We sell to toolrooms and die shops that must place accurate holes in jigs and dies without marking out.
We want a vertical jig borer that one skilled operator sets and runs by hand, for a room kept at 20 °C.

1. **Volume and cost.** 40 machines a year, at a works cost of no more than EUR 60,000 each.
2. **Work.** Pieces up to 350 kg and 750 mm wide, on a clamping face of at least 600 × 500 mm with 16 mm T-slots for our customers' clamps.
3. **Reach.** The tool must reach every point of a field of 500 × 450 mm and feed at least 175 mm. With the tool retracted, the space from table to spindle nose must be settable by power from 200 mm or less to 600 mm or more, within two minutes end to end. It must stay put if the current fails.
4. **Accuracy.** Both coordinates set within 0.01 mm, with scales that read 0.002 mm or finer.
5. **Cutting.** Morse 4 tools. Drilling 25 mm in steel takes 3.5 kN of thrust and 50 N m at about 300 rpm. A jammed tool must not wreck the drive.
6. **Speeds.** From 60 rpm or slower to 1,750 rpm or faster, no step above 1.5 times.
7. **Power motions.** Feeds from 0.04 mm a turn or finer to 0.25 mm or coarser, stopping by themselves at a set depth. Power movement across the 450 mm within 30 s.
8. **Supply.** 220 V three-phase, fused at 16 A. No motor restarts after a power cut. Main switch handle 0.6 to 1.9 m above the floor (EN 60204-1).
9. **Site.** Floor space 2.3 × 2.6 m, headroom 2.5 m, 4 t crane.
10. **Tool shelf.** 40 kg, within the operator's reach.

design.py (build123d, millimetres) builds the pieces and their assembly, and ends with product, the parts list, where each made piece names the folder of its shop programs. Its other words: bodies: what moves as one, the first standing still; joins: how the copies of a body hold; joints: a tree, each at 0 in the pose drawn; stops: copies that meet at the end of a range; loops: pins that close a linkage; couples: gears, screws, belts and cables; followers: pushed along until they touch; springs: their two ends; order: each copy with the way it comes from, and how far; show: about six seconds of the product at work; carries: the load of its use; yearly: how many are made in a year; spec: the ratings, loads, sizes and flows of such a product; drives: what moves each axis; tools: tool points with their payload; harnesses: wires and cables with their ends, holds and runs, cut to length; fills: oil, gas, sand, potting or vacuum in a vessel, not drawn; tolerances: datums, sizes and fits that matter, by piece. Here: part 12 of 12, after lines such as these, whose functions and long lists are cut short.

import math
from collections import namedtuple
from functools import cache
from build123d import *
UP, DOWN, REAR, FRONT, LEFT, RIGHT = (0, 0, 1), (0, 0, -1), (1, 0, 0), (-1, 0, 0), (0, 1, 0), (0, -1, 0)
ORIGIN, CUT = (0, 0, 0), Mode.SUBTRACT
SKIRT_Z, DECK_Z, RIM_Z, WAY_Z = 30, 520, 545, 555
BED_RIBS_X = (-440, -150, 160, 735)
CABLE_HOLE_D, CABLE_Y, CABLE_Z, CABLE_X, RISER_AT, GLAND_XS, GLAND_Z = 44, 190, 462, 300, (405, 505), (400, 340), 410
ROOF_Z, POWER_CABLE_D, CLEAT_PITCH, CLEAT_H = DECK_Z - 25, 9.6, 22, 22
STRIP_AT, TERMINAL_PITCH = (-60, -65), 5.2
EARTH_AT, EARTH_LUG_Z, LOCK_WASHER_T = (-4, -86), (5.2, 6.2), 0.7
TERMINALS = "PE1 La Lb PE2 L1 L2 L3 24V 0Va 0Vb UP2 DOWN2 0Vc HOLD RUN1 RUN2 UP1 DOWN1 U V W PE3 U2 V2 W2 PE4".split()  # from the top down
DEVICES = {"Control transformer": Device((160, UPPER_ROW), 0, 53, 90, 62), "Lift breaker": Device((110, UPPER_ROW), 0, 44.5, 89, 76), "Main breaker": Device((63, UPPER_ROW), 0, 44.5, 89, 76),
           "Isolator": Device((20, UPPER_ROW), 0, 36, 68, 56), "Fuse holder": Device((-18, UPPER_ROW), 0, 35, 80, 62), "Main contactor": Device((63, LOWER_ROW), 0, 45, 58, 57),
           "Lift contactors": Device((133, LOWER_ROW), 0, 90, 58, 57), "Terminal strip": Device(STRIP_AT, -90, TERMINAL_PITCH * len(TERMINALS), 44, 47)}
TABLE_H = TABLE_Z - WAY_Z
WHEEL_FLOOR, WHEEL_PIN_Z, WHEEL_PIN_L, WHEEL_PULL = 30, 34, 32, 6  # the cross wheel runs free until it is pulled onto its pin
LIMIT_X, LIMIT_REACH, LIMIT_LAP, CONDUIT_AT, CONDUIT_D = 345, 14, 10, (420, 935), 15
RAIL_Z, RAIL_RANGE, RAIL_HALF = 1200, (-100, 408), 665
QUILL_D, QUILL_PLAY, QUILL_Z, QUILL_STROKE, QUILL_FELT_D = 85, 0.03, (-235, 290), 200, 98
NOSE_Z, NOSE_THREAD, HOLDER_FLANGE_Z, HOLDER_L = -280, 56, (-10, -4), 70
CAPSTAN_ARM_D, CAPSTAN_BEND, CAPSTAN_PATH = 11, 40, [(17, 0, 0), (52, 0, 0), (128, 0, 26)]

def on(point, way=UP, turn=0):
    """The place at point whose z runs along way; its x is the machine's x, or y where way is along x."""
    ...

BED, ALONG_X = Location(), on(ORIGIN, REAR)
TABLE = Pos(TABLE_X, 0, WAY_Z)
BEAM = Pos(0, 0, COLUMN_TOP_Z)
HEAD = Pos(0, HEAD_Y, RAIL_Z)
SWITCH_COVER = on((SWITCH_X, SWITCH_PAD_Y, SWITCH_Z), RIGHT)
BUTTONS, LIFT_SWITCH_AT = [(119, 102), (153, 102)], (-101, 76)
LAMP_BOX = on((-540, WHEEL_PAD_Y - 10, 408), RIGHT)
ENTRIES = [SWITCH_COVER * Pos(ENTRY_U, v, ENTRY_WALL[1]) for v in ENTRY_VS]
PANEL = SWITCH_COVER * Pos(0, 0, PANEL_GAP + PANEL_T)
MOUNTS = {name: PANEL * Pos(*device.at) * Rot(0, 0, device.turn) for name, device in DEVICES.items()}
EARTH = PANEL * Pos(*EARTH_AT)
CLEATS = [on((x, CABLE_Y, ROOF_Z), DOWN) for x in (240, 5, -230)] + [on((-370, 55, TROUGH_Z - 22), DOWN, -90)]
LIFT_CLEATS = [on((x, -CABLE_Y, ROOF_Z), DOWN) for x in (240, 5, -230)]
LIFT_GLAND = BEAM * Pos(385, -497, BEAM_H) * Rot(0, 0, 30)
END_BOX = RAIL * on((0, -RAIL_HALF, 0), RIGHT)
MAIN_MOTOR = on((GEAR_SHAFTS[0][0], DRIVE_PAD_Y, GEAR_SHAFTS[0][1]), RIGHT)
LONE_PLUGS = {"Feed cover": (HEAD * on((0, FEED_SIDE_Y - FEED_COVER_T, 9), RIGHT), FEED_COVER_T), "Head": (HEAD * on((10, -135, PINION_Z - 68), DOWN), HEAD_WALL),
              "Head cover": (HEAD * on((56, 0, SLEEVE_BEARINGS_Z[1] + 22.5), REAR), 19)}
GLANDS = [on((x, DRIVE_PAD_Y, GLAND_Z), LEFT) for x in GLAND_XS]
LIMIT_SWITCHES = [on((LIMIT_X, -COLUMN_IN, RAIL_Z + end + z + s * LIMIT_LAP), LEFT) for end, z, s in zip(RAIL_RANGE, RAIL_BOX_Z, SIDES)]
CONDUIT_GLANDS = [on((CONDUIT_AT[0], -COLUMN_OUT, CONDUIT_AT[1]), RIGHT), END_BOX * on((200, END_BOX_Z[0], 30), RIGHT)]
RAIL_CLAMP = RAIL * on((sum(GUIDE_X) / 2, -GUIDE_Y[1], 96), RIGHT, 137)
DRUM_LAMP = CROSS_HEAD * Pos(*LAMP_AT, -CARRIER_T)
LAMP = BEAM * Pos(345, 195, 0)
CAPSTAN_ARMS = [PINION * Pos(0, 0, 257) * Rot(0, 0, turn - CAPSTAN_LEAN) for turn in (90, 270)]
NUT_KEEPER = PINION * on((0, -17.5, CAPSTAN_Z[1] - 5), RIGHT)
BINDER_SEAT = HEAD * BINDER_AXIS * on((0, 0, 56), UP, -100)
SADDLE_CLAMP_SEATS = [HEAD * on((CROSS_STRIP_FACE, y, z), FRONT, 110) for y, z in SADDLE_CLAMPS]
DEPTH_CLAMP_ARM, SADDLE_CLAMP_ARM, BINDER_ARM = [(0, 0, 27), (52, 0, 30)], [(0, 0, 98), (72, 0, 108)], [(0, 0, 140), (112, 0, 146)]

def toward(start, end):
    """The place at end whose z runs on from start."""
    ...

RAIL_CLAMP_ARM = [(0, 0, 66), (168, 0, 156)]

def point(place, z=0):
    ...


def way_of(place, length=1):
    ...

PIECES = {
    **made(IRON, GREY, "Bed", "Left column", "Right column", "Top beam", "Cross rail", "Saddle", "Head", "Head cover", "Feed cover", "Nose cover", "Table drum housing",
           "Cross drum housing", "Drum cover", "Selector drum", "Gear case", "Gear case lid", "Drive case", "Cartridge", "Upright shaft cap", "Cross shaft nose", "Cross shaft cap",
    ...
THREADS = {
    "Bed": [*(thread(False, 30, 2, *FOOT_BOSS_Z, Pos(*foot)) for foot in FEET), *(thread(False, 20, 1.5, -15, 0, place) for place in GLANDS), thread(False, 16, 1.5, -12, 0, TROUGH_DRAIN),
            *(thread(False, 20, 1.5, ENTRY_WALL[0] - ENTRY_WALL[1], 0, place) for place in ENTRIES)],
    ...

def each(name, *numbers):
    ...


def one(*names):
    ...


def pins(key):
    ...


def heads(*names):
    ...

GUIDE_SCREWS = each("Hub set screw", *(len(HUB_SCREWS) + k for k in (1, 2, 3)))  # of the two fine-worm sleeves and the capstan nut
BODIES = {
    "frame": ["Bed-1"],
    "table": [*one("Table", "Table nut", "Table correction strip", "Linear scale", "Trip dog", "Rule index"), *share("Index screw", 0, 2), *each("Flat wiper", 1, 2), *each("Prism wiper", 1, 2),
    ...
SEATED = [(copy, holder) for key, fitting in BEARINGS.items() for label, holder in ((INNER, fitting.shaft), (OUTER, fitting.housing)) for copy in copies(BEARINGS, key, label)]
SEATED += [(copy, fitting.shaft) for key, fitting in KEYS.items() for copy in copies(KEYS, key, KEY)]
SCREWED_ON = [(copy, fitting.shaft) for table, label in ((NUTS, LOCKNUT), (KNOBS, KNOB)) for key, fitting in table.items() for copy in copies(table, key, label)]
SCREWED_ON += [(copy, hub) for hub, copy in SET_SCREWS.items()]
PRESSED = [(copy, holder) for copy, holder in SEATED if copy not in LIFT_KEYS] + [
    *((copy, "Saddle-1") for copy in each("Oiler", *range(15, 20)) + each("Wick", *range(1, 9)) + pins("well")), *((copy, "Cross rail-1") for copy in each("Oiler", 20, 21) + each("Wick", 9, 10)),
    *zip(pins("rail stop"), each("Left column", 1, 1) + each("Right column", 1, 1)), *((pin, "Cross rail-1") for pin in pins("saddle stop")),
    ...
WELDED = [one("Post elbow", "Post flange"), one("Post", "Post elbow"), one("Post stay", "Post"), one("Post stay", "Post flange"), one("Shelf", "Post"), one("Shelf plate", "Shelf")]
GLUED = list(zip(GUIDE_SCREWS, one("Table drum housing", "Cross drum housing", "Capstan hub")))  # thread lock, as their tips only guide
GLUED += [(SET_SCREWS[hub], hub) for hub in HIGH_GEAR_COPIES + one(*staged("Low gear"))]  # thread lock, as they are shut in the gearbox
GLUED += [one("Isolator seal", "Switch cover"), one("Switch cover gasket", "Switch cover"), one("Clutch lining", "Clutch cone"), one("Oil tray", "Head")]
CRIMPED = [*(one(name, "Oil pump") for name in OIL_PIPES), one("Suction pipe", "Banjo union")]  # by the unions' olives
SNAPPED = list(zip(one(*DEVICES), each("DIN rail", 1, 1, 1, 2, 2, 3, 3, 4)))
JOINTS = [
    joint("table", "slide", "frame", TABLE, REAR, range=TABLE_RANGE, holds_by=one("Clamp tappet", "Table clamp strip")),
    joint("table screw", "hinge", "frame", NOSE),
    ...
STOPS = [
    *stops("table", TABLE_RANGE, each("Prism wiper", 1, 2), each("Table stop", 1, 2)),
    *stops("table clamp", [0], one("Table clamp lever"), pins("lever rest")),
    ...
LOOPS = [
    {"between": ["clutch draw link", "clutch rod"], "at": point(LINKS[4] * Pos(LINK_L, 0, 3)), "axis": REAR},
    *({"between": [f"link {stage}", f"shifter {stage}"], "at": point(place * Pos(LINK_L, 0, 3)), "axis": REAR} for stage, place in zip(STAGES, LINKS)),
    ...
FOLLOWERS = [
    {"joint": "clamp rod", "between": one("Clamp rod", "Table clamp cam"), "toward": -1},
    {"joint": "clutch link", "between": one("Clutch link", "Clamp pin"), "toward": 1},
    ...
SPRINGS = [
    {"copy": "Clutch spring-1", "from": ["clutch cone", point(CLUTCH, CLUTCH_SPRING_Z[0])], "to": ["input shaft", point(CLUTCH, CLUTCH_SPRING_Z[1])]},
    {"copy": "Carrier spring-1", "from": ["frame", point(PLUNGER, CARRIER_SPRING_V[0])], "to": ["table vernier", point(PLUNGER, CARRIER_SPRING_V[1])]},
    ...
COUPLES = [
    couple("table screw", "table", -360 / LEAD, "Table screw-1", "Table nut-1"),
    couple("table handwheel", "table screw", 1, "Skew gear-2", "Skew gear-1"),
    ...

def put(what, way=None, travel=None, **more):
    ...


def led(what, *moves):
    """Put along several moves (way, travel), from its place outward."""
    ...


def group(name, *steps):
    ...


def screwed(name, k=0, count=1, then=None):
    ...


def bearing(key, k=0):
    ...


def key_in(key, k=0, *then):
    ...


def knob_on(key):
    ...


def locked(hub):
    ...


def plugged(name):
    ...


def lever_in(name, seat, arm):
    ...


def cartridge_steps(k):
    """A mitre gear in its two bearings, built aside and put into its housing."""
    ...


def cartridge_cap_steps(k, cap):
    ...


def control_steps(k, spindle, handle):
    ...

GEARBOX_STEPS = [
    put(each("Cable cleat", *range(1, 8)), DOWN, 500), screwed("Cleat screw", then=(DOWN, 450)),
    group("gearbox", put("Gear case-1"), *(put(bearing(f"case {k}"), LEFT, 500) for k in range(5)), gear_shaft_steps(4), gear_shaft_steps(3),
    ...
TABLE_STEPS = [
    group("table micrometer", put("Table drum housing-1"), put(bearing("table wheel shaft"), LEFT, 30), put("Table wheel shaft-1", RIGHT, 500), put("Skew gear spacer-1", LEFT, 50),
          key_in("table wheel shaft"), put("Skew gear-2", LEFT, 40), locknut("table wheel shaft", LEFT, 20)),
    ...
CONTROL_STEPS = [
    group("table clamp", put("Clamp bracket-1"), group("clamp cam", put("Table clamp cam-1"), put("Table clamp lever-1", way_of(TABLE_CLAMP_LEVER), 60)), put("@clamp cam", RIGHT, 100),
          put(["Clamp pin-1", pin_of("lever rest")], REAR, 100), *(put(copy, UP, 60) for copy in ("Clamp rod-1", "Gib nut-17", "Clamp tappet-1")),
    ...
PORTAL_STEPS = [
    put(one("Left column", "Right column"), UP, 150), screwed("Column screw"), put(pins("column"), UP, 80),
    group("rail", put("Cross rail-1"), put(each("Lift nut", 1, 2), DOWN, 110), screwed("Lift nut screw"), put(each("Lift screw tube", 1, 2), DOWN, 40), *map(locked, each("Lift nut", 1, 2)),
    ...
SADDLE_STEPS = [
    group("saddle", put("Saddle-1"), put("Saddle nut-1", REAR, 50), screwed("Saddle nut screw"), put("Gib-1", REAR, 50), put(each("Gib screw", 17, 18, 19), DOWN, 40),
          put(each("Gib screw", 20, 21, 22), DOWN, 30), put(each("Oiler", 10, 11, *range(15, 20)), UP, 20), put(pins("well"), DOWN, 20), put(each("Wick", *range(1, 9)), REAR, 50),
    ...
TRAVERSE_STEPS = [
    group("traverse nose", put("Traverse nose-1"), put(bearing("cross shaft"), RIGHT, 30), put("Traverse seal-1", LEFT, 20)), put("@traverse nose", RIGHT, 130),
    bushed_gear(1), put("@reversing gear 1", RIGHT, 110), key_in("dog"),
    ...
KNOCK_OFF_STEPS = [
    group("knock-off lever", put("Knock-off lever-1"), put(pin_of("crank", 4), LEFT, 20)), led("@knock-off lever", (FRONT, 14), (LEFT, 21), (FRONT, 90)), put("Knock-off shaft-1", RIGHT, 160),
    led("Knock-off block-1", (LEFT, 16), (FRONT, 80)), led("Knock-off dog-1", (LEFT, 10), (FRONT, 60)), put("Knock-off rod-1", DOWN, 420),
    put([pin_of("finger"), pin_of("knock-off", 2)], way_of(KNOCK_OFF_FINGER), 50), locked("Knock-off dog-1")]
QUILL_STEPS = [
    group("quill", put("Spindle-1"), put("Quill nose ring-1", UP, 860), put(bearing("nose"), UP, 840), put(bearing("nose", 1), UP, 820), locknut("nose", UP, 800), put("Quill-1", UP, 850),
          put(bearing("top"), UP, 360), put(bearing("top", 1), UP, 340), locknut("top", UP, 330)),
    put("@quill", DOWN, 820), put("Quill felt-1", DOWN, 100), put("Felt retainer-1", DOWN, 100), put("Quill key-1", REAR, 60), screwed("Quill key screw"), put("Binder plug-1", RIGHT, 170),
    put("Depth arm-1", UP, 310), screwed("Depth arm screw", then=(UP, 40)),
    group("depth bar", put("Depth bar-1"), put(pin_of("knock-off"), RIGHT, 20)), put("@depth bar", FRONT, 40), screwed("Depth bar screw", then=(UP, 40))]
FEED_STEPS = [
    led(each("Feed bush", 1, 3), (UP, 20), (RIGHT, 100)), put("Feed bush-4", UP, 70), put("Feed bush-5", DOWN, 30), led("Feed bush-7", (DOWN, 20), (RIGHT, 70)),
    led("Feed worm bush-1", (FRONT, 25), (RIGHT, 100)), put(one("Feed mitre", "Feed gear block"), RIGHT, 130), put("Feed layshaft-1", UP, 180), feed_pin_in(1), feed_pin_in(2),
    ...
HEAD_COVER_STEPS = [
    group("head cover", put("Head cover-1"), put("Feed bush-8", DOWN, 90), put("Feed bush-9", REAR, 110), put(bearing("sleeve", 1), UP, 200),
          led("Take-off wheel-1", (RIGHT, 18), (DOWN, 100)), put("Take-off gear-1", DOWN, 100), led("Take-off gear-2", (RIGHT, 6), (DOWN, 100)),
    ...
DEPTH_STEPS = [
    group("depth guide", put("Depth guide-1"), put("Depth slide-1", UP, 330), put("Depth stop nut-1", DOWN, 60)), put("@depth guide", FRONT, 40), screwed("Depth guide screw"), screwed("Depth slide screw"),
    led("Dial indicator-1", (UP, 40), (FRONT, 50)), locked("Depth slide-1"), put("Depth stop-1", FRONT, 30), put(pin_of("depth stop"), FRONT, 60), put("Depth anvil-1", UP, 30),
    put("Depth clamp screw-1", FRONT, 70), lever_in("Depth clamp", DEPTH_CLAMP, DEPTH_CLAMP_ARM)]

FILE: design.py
HEAD_STEPS = [
    group("head", put("Head-1"), plugged("Head"), *KNOCK_OFF_STEPS, *QUILL_STEPS, *FEED_STEPS,
          group("sealed cap", put("Cross shaft cap-1"), put("Large seal-2", RIGHT, 30)), cartridge_cap_steps(4, "@sealed cap"), put("Large seal-1", RIGHT, 20), cartridge_steps(5), screwed("Cartridge screw", 1, 2, (UP, 40)),
          put("Oil tray-1", UP, 300), put("Layshaft gear-1", UP, 50), put("Circlip-3", UP, 20), *HEAD_COVER_STEPS, put("Feed chart-1", FRONT, 80), screwed("Feed chart screw"), *DEPTH_STEPS),
    put(pins("head"), FRONT, 40), put("@head", FRONT, 250), put(heads("Head screw")[:5], FRONT, 250), led(heads("Head screw")[5], (FRONT, 44), (RIGHT, 200)),
    group("feed cover", put("Feed cover-1"), put(each("Feed detent ball", 1, 2), LEFT, 20), put(each("Feed detent spring", 1, 2), LEFT, 20),
          control_steps(0, "Control spindle-1", "Fluted knob-3"), control_steps(1, "Control spindle-2", "Control hub-1"), knob_on("reverse"),
          put(pins("crank")[1:3], LEFT, 30), put("Feed rocker-1", LEFT, 30), put(one("Feed rocker stud", "Dog finger"), LEFT, 50)),
    put("@feed cover", RIGHT, 200), screwed("Feed cover screw"), *(put(f"Oil plug-{k}", way_of(place), 15) for k, (place, _) in enumerate(LONE_PLUGS.values(), 9)),
    put("Binder screw-1", RIGHT, 260), lever_in("Binder", BINDER_SEAT, BINDER_ARM), knob_on("binder"), key_in("capstan", 1), put("Depth dial-1", RIGHT, 140), put("Capstan hub-1", RIGHT, 130), locked("Capstan hub-1"),
    *(put(f"Capstan arm-{k + 1}", way_of(arm * ALONG_X), 30) + put(f"Capstan ball-{k + 1}", way_of(arm * toward(*CAPSTAN_PATH[1:])), 20) for k, arm in enumerate(CAPSTAN_ARMS)),
    put("Draw thrust bearing-1", RIGHT, 40), put("Capstan nut-1", RIGHT, 40), put(GUIDE_SCREWS[2], way_of(NUT_KEEPER), 20),
    group("star clamp", put("Star clamp screw-1"), put("Star knob-1", FRONT, 40), locked("Star knob-1")), put("@star clamp", FRONT, 250), put("Saddle clamp screw-1", FRONT, 90),
    lever_in("Saddle clamp", SADDLE_CLAMP_SEATS[1], SADDLE_CLAMP_ARM), put("Tool holder-1", DOWN, 120), put("Tool screw-1", REAR, 30), put("Nose nut-1", DOWN, 110)]
SHAFT_STEPS = [
    group("bevel box", put("Bevel box-1"), put("Standpipe-1", DOWN, 110), plugged("Bevel box"), cartridge_cap_steps(2, "Upright shaft cap-2"), cartridge_cap_steps(3, "Cross shaft nose-1")), put("@bevel box", LEFT, 250), screwed("Bevel box screw"),
    put("Cross shaft-1", RIGHT, 1700), *TRAVERSE_STEPS, lever_in("Rail clamp", RAIL_CLAMP, RAIL_CLAMP_ARM), knob_on("rail clamp"),
    group("guide arm", put("Guide arm-1"), group("steady", put("Steady sleeve-1"), led("Feather key-5", (FRONT, 8), (UP, 60)), put(bearing("steady"), DOWN, 50)), put("@steady", UP, 90),
          put("Steady cap-1", UP, 50), screwed("Steady cap screw")),
    put("@guide arm", FRONT, 150), screwed("Guide arm screw"), led("Upright shaft tube-1", (DOWN, 30), (LEFT, 200)), locked("Guide arm-1"),
    put("Upright shaft-1", UP, 1800), put(bearing("upright"), UP, 30), put("Top arm-1", UP, 100), screwed("Top arm screw"),
    group("shelf", put("Post flange-1"), put(one("Post elbow", "Post stay"), RIGHT, 30), put("Post-1", RIGHT, 120), put("Shelf-1", UP, 20), put("Shelf plate-1", UP, 20)),
    put("@shelf", RIGHT, 150), screwed("Post screw", then=(RIGHT, 200))]


# ---------------------------------------------------------------- wiring
# Supply: 220 V three-phase, 15.5 A, through a gland on the far side to the terminal strip and the isolator behind the switch cover.
#   Main motor, 3 kW, 11.5 A: main breaker and contactor, held by the start button and dropped by the stop button; cable through the bed.
#   Lift motor, 0.75 kW, 3.5 A: lift breaker and contactors, worked by the lift switch behind the stop button and through a limit switch each way; cable up the right column.
#   Work lamp, 14 W: fuses, terminals La and Lb, lamp switch box; in the control loom up the right column and through the beam.
#   Coils and drum lamp, 24 V, 1 A: fuses and transformer; the lamp by the hanging conduit from the right column to the end box.
# Linear scale: 5 V, 0.1 A from a readout that stands apart; its line ends at the socket of the reading head.

PHASES, MOTOR_AMPS, LIFT_AMPS, SUPPLY_AMPS = ("L1", "L2", "L3"), 11.5, 3.5, 15.5
POWER_WIRE, LIFT_WIRE, FUSED_WIRE, CONTROL_WIRE = "2.5 mm2 black 600 V", "1.5 mm2 black 600 V", "0.75 mm2 black 600 V", "0.75 mm2 red"


def wire_end(copy, frame, way, pins, by="ferrule"):
    """Terminals {pin: (x, y, z)} in frame, whose wires leave along way."""
    middle = sum(map(Vector, pins.values()), Vector()) / len(pins)
    return {"on": copy, "by": by, "at": point(frame * Pos(middle)), "out": way_of(frame * on(ORIGIN, way)), "pins": {pin: point(frame * Pos(place)) for pin, place in pins.items()}}


def poles(name, side, count, height=24, middle=0, pitch=11):
    """A row of terminals on the top (1) or the underside (-1) of a device."""
    pins = {str(k + 1): (middle + pitch * (k - (count - 1) / 2), side * DEVICES[name].height / 2, height) for k in range(count)}
    return wire_end(f"{name}-1", MOUNTS[name], (0, side, 0), pins)


def terminals(side, names):
    """Ways of the terminal strip, on the panel's side (1) or the machine's (-1)."""
    station = lambda name: TERMINAL_PITCH * (TERMINALS.index(name) - (len(TERMINALS) - 1) / 2)
    pins = {str(k + 1): (station(name), side * DEVICES["Terminal strip"].height / 2, 24) for k, name in enumerate(names.split())}
    return wire_end("Terminal strip-1", MOUNTS["Terminal strip"], (0, side, 0), pins)


def jumper(name, start, end, length, nets, size, amps, *corners):
    """Single wires, bent by hand along corners over the panel."""
    return {"name": name, "after": "Terminal strip-1", "ends": {"a": start, "b": end},
            "runs": [{"via": ["a", length, *(point(PANEL * Pos(corner)) for corner in corners), "b"], "dressed": True}],
            "wires": [[net, f"a.{k + 1}", f"b.{k + 1}", size, amps] for k, net in enumerate(nets.split())]}


def cleat_holds(cleats, side):
    seats = [place * on((0, side * CLEAT_PITCH / 2, CLEAT_H - 8), REAR) for place in cleats]
    return {f"c{k + 1}": {"by": f"Cable cleat-{k + 1 + len(CLEATS) * (cleats is LIFT_CLEATS)}", "at": point(seat), "along": way_of(seat)} for k, seat in enumerate(seats)}


def power_cable(name, start, gland, entry, cleats, side, ways, amps, lengths, *corners):
    """From a gland, by corners, through the bed's ribs and cleats and an entry gland to the terminal strip."""
    end, lane, light, colours = terminals(-1, ways), math.copysign(1, cleats[0].position.Y), cleats is LIFT_CLEATS, iter(("brown", "black", "grey"))
    holds = cleat_holds(cleats, side)
    passes = [[*corners, [CABLE_X + 10 * side, 300 * lane, CABLE_Z - 13]], *([[x, lane * CABLE_Y - 10 * side, CABLE_Z + 8]] for x in BED_RIBS_X[2:0:-1]), [[-340 + 10 * side, 165, 425]]]
    run = [item for length, points, hold in zip(lengths[1:], passes, holds) for item in (length, *points, hold)]
    return {"name": name, "after": start["on"] if light else "Cable gland-2", "ends": {"a": start, "b": end},
            "holds": {**{key: {"by": copy, "at": point(place, 8), "along": way_of(place)} for key, (copy, place) in (("g", gland), ("e", entry))}, **holds},
            "runs": [["a", lengths[0], "g", *run, lengths[-2], point(entry[1], -80), "e", lengths[-1], "b"]],
            "cables": [{"kind": "4x1.5 cable" if light else "4x2.5 cable", "d": POWER_CABLE_D, "from": "a", "to": "b",
                        "cores": [["PE", str(k), str(k), "green-yellow"] if way[:2] == "PE" else [way, str(k), str(k), next(colours), amps] for k, way in enumerate(ways.split(), 1)]}]}


def button_end(copy, centre):
    return wire_end(copy, SWITCH_COVER * Pos(*centre), LEFT, {str(k + 1): (0, 10, 56 + 8 * k) for k in range(2)})


def lead(copy, place, z):
    """The wires that a unit comes with; they leave against the z of its place."""
    return {"on": copy, "by": "lead", "at": point(place, z), "out": way_of(place, -1)}


HARNESSES = [
    power_cable("Supply", {"by": "open", "at": point(GLANDS[1], 90), "out": RIGHT}, ("Cable gland-2", GLANDS[1]), ("Cable gland-3", ENTRIES[0]), CLEATS, -1, "PE2 L1 L2 L3", SUPPLY_AMPS, (82, 515, 245, 245, 330, 355, 114)),
    power_cable("Main motor", {"on": "Main motor-1", "by": "lead", "at": point(MAIN_MOTOR * Pos(-58, 128, -122)), "out": FRONT}, ("Cable gland-1", GLANDS[0]), ("Cable gland-4", ENTRIES[1]), CLEATS, 1, "U V W PE3", MOTOR_AMPS,
                (165, 550, 245, 245, 305, 385, 110)),
    power_cable("Lift motor", {"on": "Lift motor-1", "by": "lead", "at": point(LIFT_GLAND, 40), "out": DOWN}, ("Cable gland-7", LIFT_GLAND), ("Cable gland-6", ENTRIES[3]), LIFT_CLEATS, -1, "U2 V2 W2 PE4", LIFT_AMPS,
                (32, 2005, 245, 245, 400, 109), [RISER_AT[0], -RISER_AT[1], DECK_Z + 300], [RISER_AT[0], -RISER_AT[1], CABLE_Z - 13]),
    jumper("Isolator feed", terminals(1, "L1 L2 L3"), poles("Isolator", -1, 3), 80, "L1 L2 L3", POWER_WIRE, SUPPLY_AMPS, (20, -26, 24)),
    {"name": "Mains links", "after": "Terminal strip-1",
     "ends": {"q": poles("Isolator", 1, 3), "f": poles("Fuse holder", 1, 2), "m": poles("Main breaker", 1, 3), "l": poles("Lift breaker", 1, 3)},
     "runs": [["q", 58, "f"], ["q", 67, "m"], ["m", 64, "l"]],
     "wires": [[f"{net} switched", f"{a}.{k + 1}", f"{b}.{k + 1}", POWER_WIRE, amps]
               for a, b, amps, count in (("q", "f", 0.3, 2), ("q", "m", MOTOR_AMPS + LIFT_AMPS, 3), ("m", "l", LIFT_AMPS, 3)) for k, net in enumerate(PHASES[:count])]},
    jumper("Main starter", poles("Main breaker", -1, 3), poles("Main contactor", 1, 3), 24, "M1 M2 M3", POWER_WIRE, MOTOR_AMPS),
    jumper("Lift starter", poles("Lift breaker", -1, 3), poles("Lift contactors", 1, 3, middle=-23), 24, "R1 R2 R3", LIFT_WIRE, LIFT_AMPS),
    jumper("Main outlet", poles("Main contactor", -1, 3), terminals(1, "U V W"), 112, "U V W", POWER_WIRE, MOTOR_AMPS, (63, -112, 24), (45, -112, 24), (32, -99, 24)),
    jumper("Lift outlet", poles("Lift contactors", -1, 3, middle=-23), terminals(1, "U2 V2 W2"), 168, "U2 V2 W2", LIFT_WIRE, LIFT_AMPS, (110, -112, 24), (60, -110, 42), (20, -100, 42), (-5, -119, 30)),
    jumper("Lamp feed", poles("Fuse holder", -1, 2, 46), terminals(1, "La Lb"), 34, "La Lb", FUSED_WIRE, 0.1),
    jumper("Transformer feed", poles("Fuse holder", -1, 2, 12), poles("Control transformer", -1, 2, 12, 12), 206, "La Lb", FUSED_WIRE, 0.2, (-18, -14, 12), (172, -14, 12)),
    jumper("Control feed", poles("Control transformer", -1, 2, 40, -12), terminals(1, "24V 0Va"), 208, "24V 0V", CONTROL_WIRE, 1, (148, -19, 34), (30, -19, 34), (-5, -44, 30)),
    jumper("Lift coils", poles("Lift contactors", 1, 3, 44, -23), terminals(1, "0Vb UP2 DOWN2"), 194, "0V UP2 DOWN2", CONTROL_WIRE, 0.2, (110, -11, 46), (85, -9, 58), (38, -9, 58), (10, -57, 30)),
    jumper("Main coil", poles("Main contactor", 1, 4, 44, pitch=9), terminals(1, "0Vc HOLD RUN1 RUN2"), 148, "0V HOLD RUN RUN", CONTROL_WIRE, 0.2, (63, -18, 45), (32, -22, 45), (25, -75, 26)),
    jumper("Earth", terminals(1, "PE4"), {"on": "Earth stud-1", "by": "ring M6", "at": point(EARTH, EARTH_LUG_Z[0]), "out": DOWN, "row": RIGHT}, 61, "PE", "2.5 mm2 green-yellow", 0, (-6, -130, 14)),
    {"name": "Controls", "after": "Cable gland-2",
     "ends": {"x": terminals(-1, "24V 0Vb UP2 DOWN2 HOLD RUN1 UP1 DOWN1"), "light": terminals(-1, "PE1 La Lb"),
              "lift": wire_end("Lift switch-1", SWITCH_COVER * Pos(*LIFT_SWITCH_AT), FRONT, {str(k + 1): (-10.5, 0, 34 + 7 * k) for k in range(3)}),
              "start": button_end("Start button-1", BUTTONS[0]), "stop": button_end("Stop button-1", BUTTONS[1]),
              "box": wire_end("Lamp switch box-1", LAMP_BOX, DOWN, {str(k + 1): (8 * (k // 3) - 4, 4 * (k % 3) - 4, 0) for k in range(6)}, "screw"),
              "lower": lead("Limit switch-1", LIMIT_SWITCHES[0], -45), "upper": lead("Limit switch-2", LIMIT_SWITCHES[1], -45),
              "drum": lead("Drum lamp-1", DRUM_LAMP, -24), "lamp": {"on": "Work lamp-1", "by": "screw", "at": point(LAMP), "out": UP, "row": REAR, "pitch": 3}},
     "holds": {"y": {"at": point(SWITCH_COVER * Pos(-150, 40, 45)), "along": UP}, "z": {"at": point(SWITCH_COVER * Pos(70, 124, 62)), "along": REAR},
               "entry": {"by": "Cable gland-5", "at": point(ENTRIES[2], 8), "along": LEFT},
               "bed": {"at": [-300, -CABLE_Y - CLEAT_PITCH / 2, ROOF_Z - 20], "along": REAR}, **cleat_holds(LIFT_CLEATS, 1),
               "foot": {"at": [420, -490, CONDUIT_AT[1] - 60], "along": UP}, "head": {"at": [420, -490, LIMIT_SWITCHES[1].position.Z - 60], "along": UP},
               **{f"g{k + 1}": {"by": f"Conduit gland-{k + 1}", "at": point(place, 12), "along": way_of(place)} for k, place in enumerate(CONDUIT_GLANDS)}},
     "runs": [{"via": ["x", 230, point(SWITCH_COVER * Pos(-170, -60, 60)), "y"], "cover": "spiral"}, ["y", 54, "lift"],
              {"via": ["y", 295, *(point(SWITCH_COVER * Pos(corner)) for corner in ((-130, 110, 50), (20, 102, 62))), "z"], "cover": "spiral"}, ["z", 60, "start"], ["z", 100, "stop"],
              {"via": ["x", 110, "entry", 275, point(ENTRIES[2], -45), [-375, -190, 420], "bed"], "cover": "sleeve"}, ["light", 125, "entry"],
              {"via": ["box", 530, point(LAMP_BOX, -80), [-480, -110, 335], [-400, -110, 335], [-380, -160, 440], "bed"], "cover": "sleeve"},
              {"via": ["bed", 72, "c3", 245, [BED_RIBS_X[1], -10 - CABLE_Y, CABLE_Z + 8], "c2", 245, [BED_RIBS_X[2], -10 - CABLE_Y, CABLE_Z + 8], "c1",
                       845, [CABLE_X + 10, -300, CABLE_Z - 13], [420, -490, CABLE_Z - 13], "foot", 785, "head",
                       925, *(point(BEAM * Pos(414, y, 32)) for y in (-480, -380)), point(LAMP * Pos(0, -50), 45), "lamp"], "cover": "sleeve"},
              ["foot", 150, "lower"], ["head", 150, "upper"], ["foot", 135, "g1"],
              {"via": ["g1", 690, [415, -665, 850], [390, -675, 720], [305, -685, 662], [220, -695, 740], "g2"], "cover": "grey conduit 12"},
              ["g2", 315, point(END_BOX * Pos(125, -180, 40)), point(DRUM_LAMP * Pos(0, -30), -55), "drum"]],
     "wires": [*([net, a, b, CONTROL_WIRE, 0.4] for net, a, b in (("24V", "x.1", "stop.1"), ("HOLD", "stop.2", "start.1"), ("HOLD", "stop.2", "lift.1"), ("HOLD", "lift.1", "x.5"),
                                                                  ("RUN", "start.2", "x.6"), ("UP1", "lift.2", "x.7"), ("DOWN1", "lift.3", "x.8"))),
               *([net, a, b, "0.5 mm2 red 600 V", 0.2] for net, a, b in (("UP1", "x.7", "upper.1"), ("UP2", "upper.2", "x.3"), ("DOWN1", "x.8", "lower.1"), ("DOWN2", "lower.2", "x.4"))),
               *([net, f"x.{k}", f"drum.{k}", "0.5 mm2 red flex", 0.05] for k, net in ((1, "24V"), (2, "0V")))],
     "cables": [{"kind": "3x0.75 cable", "d": 5.7, "from": "light", "to": "box", "cores": [["PE", "1", "4", "green-yellow"], ["La", "2", "5", "brown", 0.1], ["Lb", "3", "6", "black", 0.1]]},
                {"kind": "3x0.75 cable", "d": 5.7, "from": "box", "to": "lamp",
                 "cores": [["PE", "1", "1", "green-yellow"], ["La switched", "2", "2", "brown", 0.1], ["Lb switched", "3", "3", "black", 0.1]]}]},
]

product = {
    "name": "Double-column vertical jig borer",
    "yearly": 40,
    "pieces": {name: {**piece, **({"threads": THREADS[name]} if name in THREADS else {})} for name, piece in PIECES.items()},
    "bodies": {name: own + [copy for copy, holder in SEATED + SCREWED_ON if holder in own] for name, own in BODIES.items()},
    "joins": [[*pair, join] for join, pairs in (("press", PRESSED), ("weld", WELDED), ("glue", GLUED), ("crimp", CRIMPED), ("snap", SNAPPED)) for pair in pairs],
    "joints": JOINTS,
    "stops": STOPS,
    "loops": LOOPS,
    "followers": FOLLOWERS,
    "springs": SPRINGS,
    "couples": COUPLES,
    "drives": [
        {"joint": "spindle", "by": one("Main motor", "Main motor shaft"), "rated": 12, "peak": 28, "speed": 11950, "brake": False},  # in the top gear, 1,992 rpm
        {"joint": "rail", "by": one("Lift motor", "Lift motor shaft"), "rated": 20000, "peak": 40000, "speed": 5, "brake": False},  # the screws lock themselves
    ],
    "tools": [{"on": "Table-1", "at": point(TABLE, TABLE_H), "payload_kg": 400}, {"on": "Tool holder-1", "at": point(HEAD, NOSE_Z - HOLDER_L), "payload_kg": 5}],
    "carries": [{"on": ["Table-1"], "newtons": 4000}],
    "fills": [{"in": f"{name}-1", "of": "mineral oil", "litres": litres}
              for name, litres in (("Gear case", 10), ("Transfer cover", 0.25), ("Drive case", 0.1), ("Bevel box", 0.1), ("Head", 0.45), ("Traverse box", 0.08))],
    "harnesses": HARNESSES,
    "tolerances": {"together": [["Saddle", "Head"], ["Head", "Head cover"], ["Gear case", "Gear case lid"], ["Clamp bracket", "Clamp jaw"], *([piece, f"{side} column"] for piece in ("Bed", "Top beam") for side in ("Left", "Right"))]},  # dowelled once they are aligned
    "order": sum([put("Bed-1"), *GEARBOX_STEPS, *TABLE_STEPS, *CONTROL_STEPS, *PORTAL_STEPS, *SADDLE_STEPS, *HEAD_STEPS, *SHAFT_STEPS,
                  put("@switch cover", RIGHT, 100), screwed("Switch cover screw"), put(each("Service cover", 1, 2), REAR, 30), screwed("Service cover screw")], []),
    "show": [
        {"move": {"cross handwheel.slide": WHEEL_PULL}, "seconds": 0.2},
        {"move": {"table": -300, "saddle": 260}, "seconds": 1.5},
        {"move": {"rail": 120}, "seconds": 1},
        {"move": {"quill": -190, "spindle": 1440}, "seconds": 2, "steady": True},
        {"move": {"quill": 0, "spindle": 2160}, "seconds": 1, "steady": True},
        {"move": {"table": 0, "saddle": 0, "rail": 0}, "seconds": 1},
        {"move": {"cross handwheel.slide": 0}, "seconds": 0.2},
    ],
    "spec": {
        "grams": 3416000,
        "size": [2048, 2310, 2123], "volts": 220, "watts": 3800,
        "mates": [["Spindle-1", "MT4 socket"], ["Table-1", "T-slot 16"]],
        "work": [{"drive": "lift motor", "by": "motor", "out": "rail", "travel": RAIL_RANGE[1] - RAIL_RANGE[0], "rated": 5100},  # 0.75 kW at 1,400 rpm
                 {"drive": "capstan", "by": "hand", "out": "quill", "travel": QUILL_STROKE},
                 {"drive": "fine feed", "by": "hand", "out": "quill", "travel": QUILL_STROKE}],
        "loads": [{"on": "Table-1", "newtons": 3000, "way": REAR}, {"on": "Saddle-1", "newtons": 2000, "way": LEFT}, {"on": "Tool holder-1", "newtons": 4000, "way": UP}],
    },
}
